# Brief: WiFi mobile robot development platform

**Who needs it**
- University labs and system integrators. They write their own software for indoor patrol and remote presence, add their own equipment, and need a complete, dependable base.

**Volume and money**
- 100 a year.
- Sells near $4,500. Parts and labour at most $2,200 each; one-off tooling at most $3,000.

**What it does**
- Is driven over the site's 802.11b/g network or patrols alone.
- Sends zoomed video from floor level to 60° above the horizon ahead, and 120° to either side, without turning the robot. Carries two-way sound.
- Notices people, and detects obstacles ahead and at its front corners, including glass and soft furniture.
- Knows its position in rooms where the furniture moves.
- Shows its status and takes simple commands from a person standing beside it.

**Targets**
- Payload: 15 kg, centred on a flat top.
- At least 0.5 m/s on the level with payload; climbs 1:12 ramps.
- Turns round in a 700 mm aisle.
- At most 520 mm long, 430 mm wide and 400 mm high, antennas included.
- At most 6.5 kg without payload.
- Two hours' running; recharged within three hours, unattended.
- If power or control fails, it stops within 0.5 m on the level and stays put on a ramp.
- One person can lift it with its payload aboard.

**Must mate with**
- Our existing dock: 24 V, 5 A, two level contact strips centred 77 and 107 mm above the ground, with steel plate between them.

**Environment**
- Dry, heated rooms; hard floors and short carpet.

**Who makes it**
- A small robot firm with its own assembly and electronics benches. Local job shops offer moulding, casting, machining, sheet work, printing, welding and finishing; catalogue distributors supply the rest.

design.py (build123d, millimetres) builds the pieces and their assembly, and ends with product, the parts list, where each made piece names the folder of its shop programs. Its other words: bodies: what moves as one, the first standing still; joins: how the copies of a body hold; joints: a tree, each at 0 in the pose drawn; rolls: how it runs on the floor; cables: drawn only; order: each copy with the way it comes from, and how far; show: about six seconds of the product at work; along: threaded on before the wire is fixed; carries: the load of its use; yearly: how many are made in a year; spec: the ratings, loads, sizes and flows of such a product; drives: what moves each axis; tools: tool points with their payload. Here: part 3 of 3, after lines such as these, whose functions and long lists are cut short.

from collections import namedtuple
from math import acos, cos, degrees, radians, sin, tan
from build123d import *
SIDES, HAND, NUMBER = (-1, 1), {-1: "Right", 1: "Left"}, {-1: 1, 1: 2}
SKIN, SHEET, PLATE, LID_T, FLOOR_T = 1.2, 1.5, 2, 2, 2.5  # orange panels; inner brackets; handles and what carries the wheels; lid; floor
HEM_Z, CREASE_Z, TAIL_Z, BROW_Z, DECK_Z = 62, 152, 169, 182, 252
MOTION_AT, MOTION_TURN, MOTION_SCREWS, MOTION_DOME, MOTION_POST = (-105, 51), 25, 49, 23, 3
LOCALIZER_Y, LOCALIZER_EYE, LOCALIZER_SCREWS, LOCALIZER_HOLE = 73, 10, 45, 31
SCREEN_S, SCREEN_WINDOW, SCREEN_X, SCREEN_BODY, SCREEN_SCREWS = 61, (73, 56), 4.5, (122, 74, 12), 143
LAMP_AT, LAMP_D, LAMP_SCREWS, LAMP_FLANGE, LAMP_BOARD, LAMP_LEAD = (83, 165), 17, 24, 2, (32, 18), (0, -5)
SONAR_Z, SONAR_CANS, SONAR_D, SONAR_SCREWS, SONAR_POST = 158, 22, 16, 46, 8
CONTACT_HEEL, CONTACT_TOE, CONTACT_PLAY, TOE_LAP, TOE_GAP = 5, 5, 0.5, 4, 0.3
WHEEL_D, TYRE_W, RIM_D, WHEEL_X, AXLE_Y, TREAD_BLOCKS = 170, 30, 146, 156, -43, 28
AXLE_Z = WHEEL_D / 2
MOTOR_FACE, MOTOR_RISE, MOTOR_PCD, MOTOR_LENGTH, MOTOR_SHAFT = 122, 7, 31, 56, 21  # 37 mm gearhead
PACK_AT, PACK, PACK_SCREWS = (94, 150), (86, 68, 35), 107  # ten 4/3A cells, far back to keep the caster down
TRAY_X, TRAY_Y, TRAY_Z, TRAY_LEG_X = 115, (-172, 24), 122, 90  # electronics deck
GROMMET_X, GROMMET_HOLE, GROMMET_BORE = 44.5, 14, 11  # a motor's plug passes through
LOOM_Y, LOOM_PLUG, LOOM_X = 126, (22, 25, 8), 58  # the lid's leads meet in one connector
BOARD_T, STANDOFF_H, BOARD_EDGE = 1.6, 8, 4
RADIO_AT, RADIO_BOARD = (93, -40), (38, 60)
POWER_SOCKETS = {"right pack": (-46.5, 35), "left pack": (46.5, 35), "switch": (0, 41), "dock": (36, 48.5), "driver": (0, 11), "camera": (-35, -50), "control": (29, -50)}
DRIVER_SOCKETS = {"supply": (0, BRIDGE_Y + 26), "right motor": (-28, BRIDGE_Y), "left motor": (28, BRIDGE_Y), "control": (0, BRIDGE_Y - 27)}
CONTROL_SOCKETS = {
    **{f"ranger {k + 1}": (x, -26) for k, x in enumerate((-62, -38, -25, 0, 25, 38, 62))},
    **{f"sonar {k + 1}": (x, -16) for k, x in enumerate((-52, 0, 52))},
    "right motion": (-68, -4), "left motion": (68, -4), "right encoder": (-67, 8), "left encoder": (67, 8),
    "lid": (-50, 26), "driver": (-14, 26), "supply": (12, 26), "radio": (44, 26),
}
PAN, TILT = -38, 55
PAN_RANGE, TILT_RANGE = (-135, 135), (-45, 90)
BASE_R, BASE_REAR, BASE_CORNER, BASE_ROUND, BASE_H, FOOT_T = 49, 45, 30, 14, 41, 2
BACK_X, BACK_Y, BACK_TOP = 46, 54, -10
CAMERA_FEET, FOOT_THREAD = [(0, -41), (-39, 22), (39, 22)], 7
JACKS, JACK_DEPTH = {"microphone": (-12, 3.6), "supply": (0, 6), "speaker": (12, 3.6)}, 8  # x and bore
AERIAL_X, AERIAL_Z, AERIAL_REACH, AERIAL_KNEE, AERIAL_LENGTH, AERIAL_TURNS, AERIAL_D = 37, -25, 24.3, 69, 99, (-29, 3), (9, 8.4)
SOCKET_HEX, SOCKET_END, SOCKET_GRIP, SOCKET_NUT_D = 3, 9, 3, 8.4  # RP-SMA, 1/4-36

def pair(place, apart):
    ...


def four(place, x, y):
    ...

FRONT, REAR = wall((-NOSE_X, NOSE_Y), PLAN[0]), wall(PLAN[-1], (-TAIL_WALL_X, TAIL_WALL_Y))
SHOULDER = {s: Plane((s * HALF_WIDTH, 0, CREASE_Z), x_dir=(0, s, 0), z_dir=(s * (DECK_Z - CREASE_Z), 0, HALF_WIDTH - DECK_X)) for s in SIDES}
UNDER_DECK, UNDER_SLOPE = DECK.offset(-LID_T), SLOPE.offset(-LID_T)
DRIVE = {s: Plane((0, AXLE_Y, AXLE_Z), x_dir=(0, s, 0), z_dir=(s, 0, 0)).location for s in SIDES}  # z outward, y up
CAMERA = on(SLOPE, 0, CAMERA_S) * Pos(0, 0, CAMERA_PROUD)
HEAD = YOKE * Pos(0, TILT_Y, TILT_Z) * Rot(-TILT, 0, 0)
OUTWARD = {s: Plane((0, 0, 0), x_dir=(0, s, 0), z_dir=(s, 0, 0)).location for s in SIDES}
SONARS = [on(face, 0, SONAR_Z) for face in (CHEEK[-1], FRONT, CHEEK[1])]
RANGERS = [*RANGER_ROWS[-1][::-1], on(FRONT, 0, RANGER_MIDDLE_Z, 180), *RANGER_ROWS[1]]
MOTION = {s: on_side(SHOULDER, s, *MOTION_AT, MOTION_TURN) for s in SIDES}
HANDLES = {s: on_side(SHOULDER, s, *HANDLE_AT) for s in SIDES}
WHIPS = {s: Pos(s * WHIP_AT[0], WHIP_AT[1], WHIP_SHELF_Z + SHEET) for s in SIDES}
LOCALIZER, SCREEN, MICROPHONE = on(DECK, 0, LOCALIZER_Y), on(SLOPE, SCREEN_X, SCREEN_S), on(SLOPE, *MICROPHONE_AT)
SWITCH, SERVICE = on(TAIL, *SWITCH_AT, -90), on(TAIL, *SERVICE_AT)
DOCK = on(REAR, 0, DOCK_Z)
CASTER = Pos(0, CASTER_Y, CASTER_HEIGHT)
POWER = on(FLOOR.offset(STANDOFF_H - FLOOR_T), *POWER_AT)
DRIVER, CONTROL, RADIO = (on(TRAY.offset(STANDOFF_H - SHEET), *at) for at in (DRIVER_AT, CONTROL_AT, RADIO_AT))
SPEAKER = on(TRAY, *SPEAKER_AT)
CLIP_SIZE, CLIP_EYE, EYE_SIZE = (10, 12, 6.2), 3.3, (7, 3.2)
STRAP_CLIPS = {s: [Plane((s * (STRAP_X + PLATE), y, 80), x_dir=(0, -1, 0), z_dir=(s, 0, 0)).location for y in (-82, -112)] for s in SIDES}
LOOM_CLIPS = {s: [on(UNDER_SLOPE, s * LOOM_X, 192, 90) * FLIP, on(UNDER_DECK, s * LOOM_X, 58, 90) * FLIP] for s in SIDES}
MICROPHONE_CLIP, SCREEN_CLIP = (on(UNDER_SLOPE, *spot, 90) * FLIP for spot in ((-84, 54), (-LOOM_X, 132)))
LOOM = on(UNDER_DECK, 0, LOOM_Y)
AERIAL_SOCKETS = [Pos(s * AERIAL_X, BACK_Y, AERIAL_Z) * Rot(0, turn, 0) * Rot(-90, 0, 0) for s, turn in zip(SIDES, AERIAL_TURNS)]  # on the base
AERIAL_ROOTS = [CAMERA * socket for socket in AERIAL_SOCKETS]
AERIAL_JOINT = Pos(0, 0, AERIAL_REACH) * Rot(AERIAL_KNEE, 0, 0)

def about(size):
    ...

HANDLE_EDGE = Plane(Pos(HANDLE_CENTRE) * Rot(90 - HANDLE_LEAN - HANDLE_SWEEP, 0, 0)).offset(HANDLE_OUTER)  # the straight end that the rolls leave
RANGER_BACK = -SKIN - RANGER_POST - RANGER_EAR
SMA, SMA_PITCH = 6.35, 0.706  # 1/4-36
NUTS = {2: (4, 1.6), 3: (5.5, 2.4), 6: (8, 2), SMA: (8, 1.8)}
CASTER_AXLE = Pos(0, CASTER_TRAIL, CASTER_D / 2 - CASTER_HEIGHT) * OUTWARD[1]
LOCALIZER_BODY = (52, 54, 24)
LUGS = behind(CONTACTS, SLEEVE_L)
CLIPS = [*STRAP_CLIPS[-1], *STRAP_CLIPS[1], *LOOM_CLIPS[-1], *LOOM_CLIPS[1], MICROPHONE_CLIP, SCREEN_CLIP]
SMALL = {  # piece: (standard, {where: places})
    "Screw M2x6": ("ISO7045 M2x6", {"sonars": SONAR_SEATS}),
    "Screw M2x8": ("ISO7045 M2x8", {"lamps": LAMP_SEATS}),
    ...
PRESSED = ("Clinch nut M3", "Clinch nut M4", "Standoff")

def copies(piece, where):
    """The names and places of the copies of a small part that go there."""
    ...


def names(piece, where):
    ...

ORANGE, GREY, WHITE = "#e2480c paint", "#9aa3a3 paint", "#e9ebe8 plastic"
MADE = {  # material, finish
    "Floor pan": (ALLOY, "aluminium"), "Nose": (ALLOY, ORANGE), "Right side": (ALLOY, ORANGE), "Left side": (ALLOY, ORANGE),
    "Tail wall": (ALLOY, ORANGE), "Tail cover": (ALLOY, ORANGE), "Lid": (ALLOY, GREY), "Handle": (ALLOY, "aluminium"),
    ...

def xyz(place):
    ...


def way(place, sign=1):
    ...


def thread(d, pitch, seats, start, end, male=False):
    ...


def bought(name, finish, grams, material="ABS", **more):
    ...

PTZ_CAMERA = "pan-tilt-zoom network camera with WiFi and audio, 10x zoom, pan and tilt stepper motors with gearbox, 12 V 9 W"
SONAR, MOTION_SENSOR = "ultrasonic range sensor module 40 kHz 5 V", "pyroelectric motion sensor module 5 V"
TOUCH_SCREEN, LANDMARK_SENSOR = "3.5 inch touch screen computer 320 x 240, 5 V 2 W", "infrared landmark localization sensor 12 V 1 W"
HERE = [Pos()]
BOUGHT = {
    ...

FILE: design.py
    "Grommet": bought(f"rubber grommet for a {GROMMET_HOLE} mm hole", "black rubber", 0.7, "rubber"),
    "Cable clip": bought("self-adhesive nylon cable clip 10 x 12", "black plastic", 0.4, "PA6"),
    "Loom connector": bought("latching wire-to-wire connector, 14 ways, 3 mm pitch", "black plastic", 5, "PA6"),
    "Dock magnet": {"bought": "MAGNET 12x4", "finish": "nickel"},
    "Ring terminal": bought("crimp ring terminal M3, 0.75 mm2", "nickel", 0.6, "copper"),
    "Whip socket": bought("RP-SMA bulkhead socket", "brass", 4, "brass", threads=thread(SMA, SMA_PITCH, HERE, -SHEET, 9, True)),
    "Whip antenna": bought("2.4 GHz 5 dBi antenna, RP-SMA", "black plastic", 22, threads=thread(SMA, SMA_PITCH, HERE, 3, 9)),
    "Infrared ranger": bought("infrared range sensor Sharp GP2Y0A21, 5 V", "black plastic", 3.6),
    "Sonar board": bought(SONAR, "#14201a plastic", 6, "FR4", threads=thread(2, 0.4, pair(Pos(), SONAR_SCREWS), -SKIN, -SKIN - SONAR_POST)),
    "Sonar transducer": bought(SONAR, "aluminium", 2, "aluminium", inside="#2a2a2a plastic"),
    "Motion sensor": bought(MOTION_SENSOR, "green plastic", 7, "FR4", threads=thread(2.5, 0.45, pair(Pos(), MOTION_SCREWS), -SKIN, -SKIN - MOTION_POST - BOARD_T)),
    "Motion sensor dome": bought(MOTION_SENSOR, "#dcdde2 plastic", 1, "HDPE"),
    "Screen computer": bought(TOUCH_SCREEN, "#30363a plastic", 115), "Screen glass": bought(TOUCH_SCREEN, "#7d8060 plastic", 12, "glass"),
    "Screen key ring": bought(TOUCH_SCREEN, "chrome", 1), "Screen key": bought(TOUCH_SCREEN, "black plastic", 0.2),
    "Localizer": bought(LANDMARK_SENSOR, "black plastic", 45, threads=thread(2.5, 0.45, four(Pos(), LOCALIZER_SCREWS, LOCALIZER_SCREWS), 0, -7)),
    "Localizer emitter": bought(LANDMARK_SENSOR, "#e0bcbc plastic", 0.2, "acrylic"),
    "Microphone": bought("electret microphone, panel mount M6", "black plastic", 3, threads=thread(6, 0.75, HERE, -LID_T, 3, True)),
    "Microphone nut": bought("panel nut M6x0.75", "nickel", 0.5, "brass", threads=thread(6, 0.75, HERE, 0, 2)),
    "Camera base": bought(PTZ_CAMERA, WHITE, 165, threads=(
        thread(3, 0.5, [Pos(*spot, -BASE_H) for spot in CAMERA_FEET], 0, FOOT_THREAD) + thread(SMA, SMA_PITCH, AERIAL_SOCKETS, SOCKET_HEX, SOCKET_END, True)
    )),
    "Base window": bought(PTZ_CAMERA, "black plastic", 2, "PC"), "Base floor": bought(PTZ_CAMERA, "dark grey plastic", 20),
    "Yoke": bought(PTZ_CAMERA, WHITE, 75), **{f"{HAND[s]} arm cover": bought(PTZ_CAMERA, WHITE, 4) for s in SIDES},
    "Head shell": bought(PTZ_CAMERA, WHITE, 100), **{f"{HAND[s]} head cheek": bought(PTZ_CAMERA, WHITE, 9) for s in SIDES},
    "Lens block": bought(PTZ_CAMERA, "black plastic", 12, "glass"),
    "Camera aerial": bought("hinged 2.4 GHz 2 dBi antenna, RP-SMA", "#767c7c plastic", 9, threads=thread(SMA, SMA_PITCH, HERE, SOCKET_END - SOCKET_GRIP, SOCKET_END)),
    **{piece: {"bought": name, "finish": "zinc steel"} for piece, (name, _) in SMALL.items()},
    "Antenna nut": bought(SMALL["Antenna nut"][0], "brass", 0.4, "brass", threads=thread(SMA, SMA_PITCH, HERE, 0, NUTS[SMA][1])),
}

UP, DOWN, CAMERA_UP = [0, 0, 1], [0, 0, -1], way(CAMERA)


def put(what, direction=None, travel=30):
    step = {"put": [what] if isinstance(what, str) else list(what)}
    return {**step, "from": direction, "travel": travel} if direction else step


def fit(piece, where, travel=20, sign=1):
    """Steps that put the small parts of one place in, each along its own axis."""
    ways = {}
    for name, place in copies(piece, where):
        ways.setdefault(tuple(way(place, sign)), []).append(name)
    return [put(group, list(direction), travel) for direction, group in ways.items()]


def panel(name):
    """A sheet piece with its nuts and standoffs pressed in."""
    return [put(name), *(step for piece in PRESSED for step in fit(piece, name, 10, -1 if piece == "Standoff" else 1))]


def thread_in(what, *moves):
    """A piece that goes in by several straight moves, given from its place outward."""
    return {"put": [what], "path": [xyz(move) for move in moves]}


def group(name, *steps):
    return {"group": name, "steps": list(steps)}


def drive_steps(s):
    k, out, back = NUMBER[s], [s, 0, 0], [-s, 0, 0]
    return [
        group(f"wheel {k}", put(f"Wheel core-{k}"), put(f"Tyre-{k}", out, 40), put(f"Axle-{k}", back, 60), *fit("Screw M4x10", ("hub", s))),
        group(f"drive {k}", put(f"Motor bracket-{k}"), put([f"Gearmotor-{k}", f"Gearmotor shaft-{k}"], back, 70), *fit("Screw M3x6", ("motor", s))),
        put(f"@drive {k}", UP, 60), *fit("Screw M4x8", ("bracket", s)),
        put(f"@wheel {k}", out, 70), *fit("Set screw M4x5", ("axle", s)),
        group(f"outer bearing {k}", put(f"Bearing housing-{k}"), put([f"Wheel bearing {ring} ring-{k}" for ring in ("outer", "inner")], out, 10)),
        put(f"@outer bearing {k}", out, 40), put(f"Bearing strap-{k}", out, 40), *fit("Screw M4x8", ("strap", s)), *fit("Screw M3x6", ("housing", s)),
        put([f"Encoder-{k}", f"Code wheel-{k}"], out, 20), *fit("Screw M3x8", ("encoder", s)), *fit("Set screw M2x3", ("code wheel", s), 12),
        put([f"Cable clip-{2 * k - 1}", f"Cable clip-{2 * k}"], out, 10),
    ]


def ranger_steps(k):
    place = Plane(RANGERS[k - 1])
    return [group(f"ranger {k}", put(f"Ranger holder-{k}"), put(f"Infrared ranger-{k}", xyz(-place.y_dir), 16)), put(f"@ranger {k}", way(place.location, -1), 16)]


def aerial_step(k):
    """Through the open tail, up behind the driver board and through the deck, and onto its socket."""
    root = AERIAL_ROOTS[k - 1]
    out = Plane(root * AERIAL_JOINT).z_dir * (3 - AERIAL_LENGTH)
    under = Vector(0, 0, -AERIAL_LENGTH - 10 - out.Z)  # the tip passes under the localizer
    return thread_in(f"Camera aerial-{k}", Plane(root).z_dir * (SOCKET_GRIP + 3.1), out, Vector(0, 9, 0), under, Vector(0, 150, 0), Vector(0, 0, 150))


def side_steps(s):
    k, hand, out = NUMBER[s], HAND[s], way(MOTION[s])
    return [
        group(
            f"side {k}", *panel(f"{hand} side-1"), put([f"Motion sensor-{k}", f"Motion sensor dome-{k}"], way(MOTION[s], -1), 25), *fit("Screw M2.5x6", ("motion", s)),
            put(f"Handle-{k}", out, 20), *(thread_in(f"Handle boss-{n}", SHOULDER[s].z_dir * 3, SHOULDER[s].y_dir * 40) for n in (2 * k - 1, 2 * k)), *fit("Screw M4x8", ("handle", s)),
        ),
        put(f"@side {k}", [s, 0, 0], 120), *fit("Screw M3x6", ("side", s)),
    ]


CAMERA_DOWN = way(CAMERA, -1)
YOKE_PARTS = ["Yoke-1", "Right arm cover-1", "Left arm cover-1"]
HEAD_PARTS = ["Head shell-1", "Right head cheek-1", "Left head cheek-1", "Lens block-1"]
LID_CLIPS = [f"Cable clip-{k + 1}" for k in range(4, len(CLIPS))]
# Machine screws and set screws without a lock nut go in with medium thread locker.
ORDER = [
    *panel("Floor pan-1"), *drive_steps(-1), *drive_steps(1),
    group("riser", *panel("Caster riser-1")), put("@riser", UP), *fit("Screw M4x8", "riser"),
    put(["Caster plate-1", "Caster fork-1", "Caster wheel-1"], DOWN, 40), *fit("Screw M4x8", "caster"),
    put("Nose skid-1", DOWN, 40), *fit("Screw M3x8", "skid"),
    put("Power board-1", UP), *fit("Screw M3x6", "power"),
    put(["Battery pack-1", "Battery pack-2"], UP, 60), put(["Foam pad-1", "Foam pad-2"], UP), 
    *(step for k in (1, 2) for step in (group(f"strap {k}", *panel(f"Battery strap-{k}")), put(f"@strap {k}", UP, 60))), *fit("Screw M3x6", "packs"),
    *(group(f"whip bracket {k}", *panel(f"{HAND[s]} whip bracket-1"), put(f"Whip socket-{k}", DOWN), *fit("Antenna nut", ("whip", s), 12)) for s, k in NUMBER.items()),
    put("@whip bracket 1", UP), put("@whip bracket 2", UP), *fit("Screw M3x6", "uprights"),
    group(
        "deck", *panel("Electronics deck-1"), put(["Grommet-1", "Grommet-2"], UP, 10),
        put(["Motor driver board-1", "Controller board-1", "WiFi module-1", "Speaker-1"], UP), *fit("Screw M3x6", "boards"), *fit("Screw M3x6", "speaker"),
    ),
    put("@deck", UP, 120), *fit("Screw M3x6", "deck"),
    group("camera", put(["Camera base-1", "Base window-1", "Base floor-1", *YOKE_PARTS, *HEAD_PARTS]), put("Camera shelf-1", CAMERA_DOWN, 20), *fit("Screw M3x8", "camera")),
    put("@camera", UP, 60), *fit("Screw M3x6", "shelf"),
    group(
        "nose", *panel("Nose-1"), *(step for k in range(len(RANGERS)) for step in ranger_steps(k + 1)), *fit("Screw 2.9x19", "rangers"),
        *(put([f"Sonar board-{k + 1}", f"Sonar transducer-{2 * k + 1}", f"Sonar transducer-{2 * k + 2}"], way(place, -1), 20) for k, place in enumerate(SONARS)),
        *fit("Screw M2x6", "sonars"),
    ),
    put("@nose", [0, -1, 0], 100), *fit("Screw M3x6", "nose"),
    group(
        "tail", *panel("Tail wall-1"),
        group("buffer", put("Dock block-1"), put("Dock magnet-1", way(DOCK, -1)), put(["Contact sleeve-1", "Contact sleeve-2"], way(DOCK))),
        put("@buffer", way(DOCK)), *fit("Screw M3x8", "dock"),
        *(thread_in(f"Dock contact-{k}", REAR.x_dir * -(TOE_LAP + 1), REAR.z_dir * 30) for k in (1, 2)), *fit("Screw M3x20", "contacts", 40),
        put(["Ring terminal-1", "Ring terminal-2"], way(DOCK, -1), 10), *fit("Lock nut M3", "contacts", 8),
    ),
    put("@tail", [0, 1, 0], 170), *fit("Screw M3x6", "tail"),
    *side_steps(-1), *side_steps(1), *fit("Screw M3x6", "whips"),
    group(
        "lid", put("Lid-1"), put(["Screen computer-1", "Screen glass-1", "Screen key ring-1", "Screen key-1"], CAMERA_DOWN), put("Foam pad-3", CAMERA_DOWN),
        group("screen strap", *panel("Screen strap-1")), put("@screen strap", CAMERA_DOWN), *fit("Screw M3x6", "screen"),
        put(["Localizer-1", *(f"Localizer emitter-{k + 1}" for k in range(12))], DOWN), *fit("Screw M2.5x6", "localizer"),
        put("Microphone-1", CAMERA_DOWN), put("Microphone nut-1", CAMERA_UP),
        put(["Lamp lens-1", "Lamp lens-2"], CAMERA_DOWN), put(["Lamp board-1", "Lamp board-2"], CAMERA_DOWN), *fit("Screw M2x8", "lamps"), *fit("Nut M2", "lamps", 8),
        *(put(name, way(clip), 10) for name, clip in zip(LID_CLIPS, CLIPS[-len(LID_CLIPS):])), put("Loom connector-1", DOWN, 10),
    ),
    put("@lid", CAMERA_UP, 130), *fit("Screw M3x6", "lid"),
    aerial_step(1), aerial_step(2),
    group("tail cover", *panel("Tail cover-1"), put(["Main switch-1", "Switch rocker-1"], way(SWITCH), 35), put("Service cover-1", way(SERVICE)), *fit("Screw M3x8", "service")),
    put("@tail cover", [0, 1, 0], 110), *fit("Screw M3x6", "tail cover"),
    put(["Whip antenna-1", "Whip antenna-2"], UP, 80),
]


def cable(d, colour, *points):
    """A lead through points on the chassis, or (body, point) on a moving link; it runs straight on through each."""
    points = [p if isinstance(p[0], str) else ("chassis", p) for p in points]
    spots = [Vector(*p) for _, p in points]
    steps = [(b - a).normalized() for a, b in zip(spots, spots[1:])]
    ways = [steps[0], *((a + b).normalized() for a, b in zip(steps, steps[1:])), steps[-1]]
    return {"d": d, "finish": f"{colour} plastic", "through": [[body, xyz(p), xyz(w)] for (body, _), p, w in zip(points, spots, ways)]}


def at(place, *offset):
    return xyz(place * Pos(*offset))


def plug(board, spot, rise=16):
    """Out of an upright socket on a board."""
    return [at(board, *spot, BOARD_T), at(board, *spot, BOARD_T + rise / 2), at(board, *spot, BOARD_T + rise)][::2]


def to_controller(socket, rise=16):
    return plug(CONTROL, CONTROL_SOCKETS[socket], rise)[::-1]


def mirrored(s, *points):
    return [[s * x, y, z] for x, y, z in points]


def through(*clips, aside=0):
    return [at(clip, x, aside, CLIP_EYE) for clip in clips for x in about(CLIP_SIZE[0])]


def under_slope(*points):
    """Points by x, the distance up from the brow, and the depth under the lid."""
    return [at(UNDER_SLOPE.location, x, v, -depth) for x, v, depth in points]


def at_loom(x, end):
    """The point where a lead enters the lid's connector, at its front (-1) or its rear (1)."""
    return at(LOOM, x, end * LOOM_PLUG[1] / 2, -LOOM_PLUG[2] / 2)


def along_deck(s, lane):
    """Through the last two clips and round the localizer to the connector; lane counts outward."""
    x, z = LOOM_X + lane, DECK_Z - LID_T - CLIP_EYE
    bend = mirrored(s, (x, 0, z), (x, 30, z)), mirrored(s, (x - 6, 84 + lane / 2, z), (30 + lane / 2, 103 + lane, z), (14 + lane / 2, 105 + lane, z))
    first, second = (through(clip, aside=s * lane) for clip in LOOM_CLIPS[s])
    return [*first, *bend[0], *second, *bend[1], at_loom(s * (6 + lane), -1)]


def from_ranger(k):
    return [at(RANGERS[k], 0, y, RANGER_BACK + 3.5) for y in (-12, -17)]

def side_cables(s):
    hand, motor_tail = HAND[s].lower(), MOTOR_FACE - MOTOR_LENGTH
    lamp_x, lamp_v = s * LAMP_AT[0], LAMP_AT[1] + LAMP_LEAD[1]
    ranger_ways = [[(58, -189, 104), (42, -182, 136), (28, -168, 150)], [(110, -184, 104), (84, -183, 132), (50, -170, 151)], [(171, -151, 126), (150, -156, 136), (85, -162, 151)]]
    return [
        cable(4, "red", *mirrored(s, (72, PACK_AT[1] - PACK[0] / 2, 82), (71, 94, 83), (60, 80, 95), (49, 94, 107), (47, 112, 107)), *plug(POWER, POWER_SOCKETS[f"{hand} pack"], 22)[::-1]),
        cable(2.5, "red", *plug(DRIVER, DRIVER_SOCKETS[f"{hand} motor"], 12), *mirrored(s, (36.5, AXLE_Y, 151), (GROMMET_X, AXLE_Y, 142), (GROMMET_X, AXLE_Y, TRAY_Z), (GROMMET_X, AXLE_Y, 110), (54, AXLE_Y, 94), (motor_tail, AXLE_Y, AXLE_Z + MOTOR_RISE))),
        cable(2.5, "grey", *mirrored(s, (183, AXLE_Y, AXLE_Z + 15), (183, -45, 108), (183, -57, 111), (182, -67, 96), (180.5, -70, 85)), *through(*STRAP_CLIPS[s]),
              *mirrored(s, (180.5, -130, 82), (180, -141, 90), (170, -146, 98), (150, -146, 112), (122, -140, 142), (85, -126, 155)), *to_controller(f"{hand} encoder")),
        *(cable(2, "white", *from_ranger(3 + s * (n + 1)), *mirrored(s, *route), *to_controller(f"ranger {4 + s * (n + 1)}", 12)) for n, route in enumerate(ranger_ways)),
        cable(2.5, "yellow", *(at(SONARS[1 + s], 0, 0, -z) for z in (16.8, 26)), *mirrored(s, (72, -152, 160)), *to_controller(f"sonar {2 + s}")),
        cable(2, "blue", *(at(MOTION[s], 0, 0, -z) for z in (11.8, 22)), *mirrored(s, (90, -134, 165)), *to_controller(f"{hand} motion")),
        cable(2, "green", *under_slope((lamp_x, lamp_v, LAMP_FLANGE + BOARD_T), (lamp_x - 2 * s, lamp_v + 1, 10), (s * 71, 167, 13), (s * 61, 177, 6)), *along_deck(s, 2.1)),
        cable(2, "black", at(RADIO, 6 * s, 24, BOARD_T + 5), at(RADIO, 6 * s, 24, 20), [RADIO_AT[0] + 12 * s, 30, 152], *mirrored(s, (118, 122, 128), (140, 150, 126)), at(WHIPS[s], 0, 0, -22), at(WHIPS[s], 0, 0, -12)),
        cable(2, "red" if s > 0 else "black", *(at(LUGS[NUMBER[s] - 1], *spot) for spot in ((15, 0, 1.9), (22, -1, 2.5), (29, -7, 10))), [22, 198, 106 + 10 * s], [30, 162, 106 + 2 * s], *plug(POWER, POWER_SOCKETS["dock"], 22)[::-1]),
    ]


def into_camera(jack):
    return [at(CAMERA, JACKS[jack][0], BACK_Y + y, AERIAL_Z - drop) for y, drop in ((16, 4), (2, 0), (-JACK_DEPTH, 0))]


# Supply rails
#   packs  two NiMH packs, an 8 A fuse and a Schottky diode each, the main switch's first pole, then a cut-off that opens at 1.04 V a cell
#          and stays open until the robot is put on its dock, or the main switch is turned off for two seconds and on again
#   12 V   10 to 15.5 V -> motor driver board (2 x 2.5 A at most) and, by a diode, both converters (1.8 A at most); about 1.7 A on patrol
#   aux    9 to 36 V in, 12 V 1.67 A out -> camera (9 W with its motors and the speaker), localizer (1 W, through the controller): 0.83 A
#   5 V    step-down converter, 3 A -> controller, rangers, sonars, motion sensors, encoders, lamps, screen, WiFi module (1.1 A)
#   dock   24 V 5 A -> contacts -> 5 A fuse -> a charger for each pack (2.1 A, 1.5 A in), and by the switch's second pole both converters (0.8 A);
#          each charger ends by itself on falling voltage, rising temperature, cell voltage or 2.5 hours; off the dock diodes leave the contacts dead
# The controller reads each pack's voltage, the dock's voltage and whether each charger is at work.
# Wheel motors: one 40 V H-bridge each, by the red leads through the deck's grommets. It chops at 2.5 A forward and at 1.2 A (1.0 N m) backward,
#          which is under the 1.3 N m that lifts the caster; stops are ramps under that limit, and on a slope the controller holds the wheels by their encoders.
# Wheel brake: two normally closed relays on the driver board, held open by the controller (grey lead) and the 12 V rail. At rest, on a reset or without power
#          the first puts 8.2 ohms across each motor (0.8 A and 1.2 N m from full speed, so the caster stays down), and half a second later the second shorts it.
#          With 15 kg aboard the robot then stops in 0.26 m on the level and creeps at 0.11 m/s on a slope of 1:12, where it stands if unladen.
# Wheel encoders: grey leads, clipped outside the bearing straps and round the front of each wheel to the controller.
# Rangers: white; sonars: yellow; motion sensors: blue. The camera's pan and tilt motors have their drivers inside it; microphone and speaker plug into its back.
# Lamps (green), screen, localizer and microphone are clipped along the lid to one connector, which is parted through the tail; its loom runs on the centre line.
# Plugs with different voltages or pin orders differ in series or number of ways.
# Stop: the main switch cuts the 12 V rail and so both drives, and lets the brake fall in; the controller halts them when the radio link drops or an encoder shows a stall.
# Most leads are drawn as one cable for all their cores, and without their plugs
CABLES = [
    *side_cables(-1), *side_cables(1),
    cable(2, "white", *from_ranger(3), [0, -186, 122], [0, -177, 142], [0, -168, 148], *to_controller("ranger 4", 10)),
    cable(2.5, "yellow", *(at(SONARS[1], 0, 0, -z) for z in (16.8, 26)), [0, -160, 157], *to_controller("sonar 2")),
    cable(4.5, "red", at(SWITCH, -6.4, -5.5, -26), at(SWITCH, -6.4, -5.5, -38), [28, 152, 168], [22, 182, 150], [12, 172, 124], [3, 146, 116], *plug(POWER, POWER_SOCKETS["switch"], 26)[::-1]),
    cable(4, "red", *plug(POWER, POWER_SOCKETS["driver"], 30), [0, 80, 128], [0, 14, 154], [0, -6, 156], *plug(DRIVER, DRIVER_SOCKETS["supply"], 14)[::-1]),
    cable(3, "black", *plug(POWER, POWER_SOCKETS["camera"], 30), [-34, 42, 150], [-16, 40, 200], [-2, 30, 228], *into_camera("supply")),
    cable(4.5, "black", *plug(POWER, POWER_SOCKETS["control"], 30), [26, 38, 138], [15, 10, 162], [15, -88, 162], *to_controller("supply")),
    cable(3, "grey", *plug(DRIVER, DRIVER_SOCKETS["control"], 12), [-5, -89, 156], *to_controller("driver", 12)),
    cable(2.5, "grey", at(RADIO, 0, -25, BOARD_T + 6), at(RADIO, 0, -25, 20), [68, -98, 160], *to_controller("radio")),
    cable(4.5, "grey", at_loom(0, 1), [0, 151, 235], [0, 148, 216], [-3, 120, 192], [-8, 60, 174], [-16, 10, 166], [-36, -84, 162], *to_controller("lid")),
    cable(2.5, "grey", at(LOCALIZER, 0, 12, -LID_T - LOCALIZER_BODY[2]), [0, 88, 218], [0, 99, 216], [0, 105, 226], [0, 106, 239], at_loom(0, -1)),
    cable(2.5, "grey", *under_slope((-44, 83, SCREEN_BODY[2]), (-45, 86, 19), (-49, 98, 21), (-54, 114, 9)), *through(SCREEN_CLIP, aside=2.1), *along_deck(-1, -2.1)),
    cable(1.6, "black", at(MICROPHONE, 0, 0, -10), at(MICROPHONE, -3, 0, -17), at(MICROPHONE, -14, 2, -18), at(MICROPHONE, -25, 14, -8), *through(MICROPHONE_CLIP),
          *under_slope((-82, 85, CLIP_EYE), (-62, 114, CLIP_EYE)), *through(SCREEN_CLIP), *along_deck(-1, 0)),
    cable(1.6, "black", at_loom(-7, 1), [-7, 146, 238], [-8, 140, 222], [-12, 100, 208], [-14, 44, 226], *into_camera("microphone")),
    cable(1.6, "black", at(SPEAKER, 0, 18, 6), at(SPEAKER, 0, 28, 8), [-70, 24, 170], [-30, 52, 192], [6, 50, 208], [12, 32, 228], *into_camera("speaker")),
]

WHEELS = {s: f"{HAND[s].lower()} wheel" for s in SIDES}
TILT_AXIS = way(HEAD * OUTWARD[-1])


product = {
    "name": "WiFi mobile robot",
    "yearly": 100,
    "pieces": {
        **{name: {"folder": name.lower().replace(" ", "_"), "material": material, "finish": finish} for name, (material, finish) in MADE.items()},
        **BOUGHT,
    },
    "bodies": {
        "chassis": ["Floor pan-1"],
        **{WHEELS[s]: [
            *(f"{piece}-{NUMBER[s]}" for piece in ("Wheel core", "Tyre", "Axle", "Gearmotor shaft", "Wheel bearing inner ring", "Code wheel")),
            *names("Screw M4x10", ("hub", s)), *names("Set screw M4x5", ("axle", s)), *names("Set screw M2x3", ("code wheel", s)),
        ] for s in SIDES},
        "caster fork": ["Caster fork-1"],
        "caster wheel": ["Caster wheel-1"],
        "yoke": YOKE_PARTS,
        "head": HEAD_PARTS,
    },
    "joins": [
        *([name, sheet, "press"] for piece in PRESSED for sheet in SMALL[piece][1] for name in names(piece, sheet)),
        *([f"Tyre-{k}", f"Wheel core-{k}", "glue"] for k in (1, 2)),  # stretched over the bead, on contact adhesive
        *([f"Wheel bearing inner ring-{k}", f"Axle-{k}", "glue"] for k in (1, 2)),  # retaining compound of the kind that can be drawn off
        *([f"Cable clip-{k + 1}", sheet, "glue"] for k, sheet in enumerate(["Bearing strap-1"] * 2 + ["Bearing strap-2"] * 2 + ["Lid-1"] * len(LID_CLIPS))),
        *([f"Contact sleeve-{k}", "Dock block-1", "press"] for k in (1, 2)),
        ["Loom connector-1", "Lid-1", "glue"], ["Dock magnet-1", "Dock block-1", "glue"], ["Main switch-1", "Tail cover-1", "snap"],
        ["Foam pad-1", "Battery pack-1", "glue"], ["Foam pad-2", "Battery pack-2", "glue"], ["Foam pad-3", "Screen computer-1", "glue"],
    ],
    "joints": [
        *({"name": WHEELS[s], "type": "hinge", "on": "chassis", "moves": WHEELS[s], "at": at(DRIVE[s], 0, 0, WHEEL_X), "axis": [1, 0, 0]} for s in SIDES),
        {"name": "caster swivel", "type": "hinge", "on": "chassis", "moves": "caster fork", "at": at(CASTER, 0, 0, -10), "axis": UP},
        {"name": "caster wheel", "type": "hinge", "on": "caster fork", "moves": "caster wheel", "at": xyz(CASTER * CASTER_AXLE), "axis": [1, 0, 0]},
        {"name": "pan", "type": "hinge", "on": "chassis", "moves": "yoke", "at": xyz(CAMERA), "axis": CAMERA_UP, "range": [end - PAN for end in PAN_RANGE]},
        {"name": "tilt", "type": "hinge", "on": "yoke", "moves": "head", "at": xyz(HEAD), "axis": TILT_AXIS, "range": [end - TILT for end in TILT_RANGE]},
    ],
    "drives": [
        *({"joint": WHEELS[s], "by": [f"Gearmotor-{NUMBER[s]}", f"Gearmotor shaft-{NUMBER[s]}"], "rated": 0.7, "peak": 2.1, "speed": 510} for s in SIDES),
        {"joint": "pan", "by": ["Camera base-1", "Yoke-1"], "rated": 0.11, "peak": 0.16, "speed": 100},
        {"joint": "tilt", "by": ["Yoke-1", "Head shell-1"], "rated": 0.063, "peak": 0.09, "speed": 70},
    ],
    "rolls": {"along": [0, -1, 0], "wheels": [[WHEELS[-1], "Tyre-1"], [WHEELS[1], "Tyre-2"], ["caster wheel", "Caster wheel-1"]]},
    "tools": [{"on": "Lid-1", "at": xyz(LOCALIZER), "payload_kg": 15}],
    "carries": [{"on": ["Lid-1"], "newtons": 150}],
    "cables": CABLES,
    "order": ORDER,
    "show": [
        {"move": {"roll": 350, "pan": -PAN, "tilt": 20 - TILT}, "seconds": 1.5},
        {"move": {"pan": 70 - PAN, "tilt": -15 - TILT}, "seconds": 1.2},
        {"move": {"pan": -75 - PAN, "tilt": 30 - TILT}, "seconds": 2.3},
        {"move": {"roll": 0, "pan": 0, "tilt": 0}, "seconds": 1.5},
    ],
    "spec": {
        "size": [385, 463, None], "volts": 12, "watts": 20, "run_hours": 2,
        "grams": 5900,
        "loads": [{"on": f"Handle-{NUMBER[s]}", "newtons": 155, "way": UP, "at": xyz(HANDLES[s] * HANDLE_EDGE.location)} for s in SIDES],  # lifted with its payload, and half as much again
    },
}
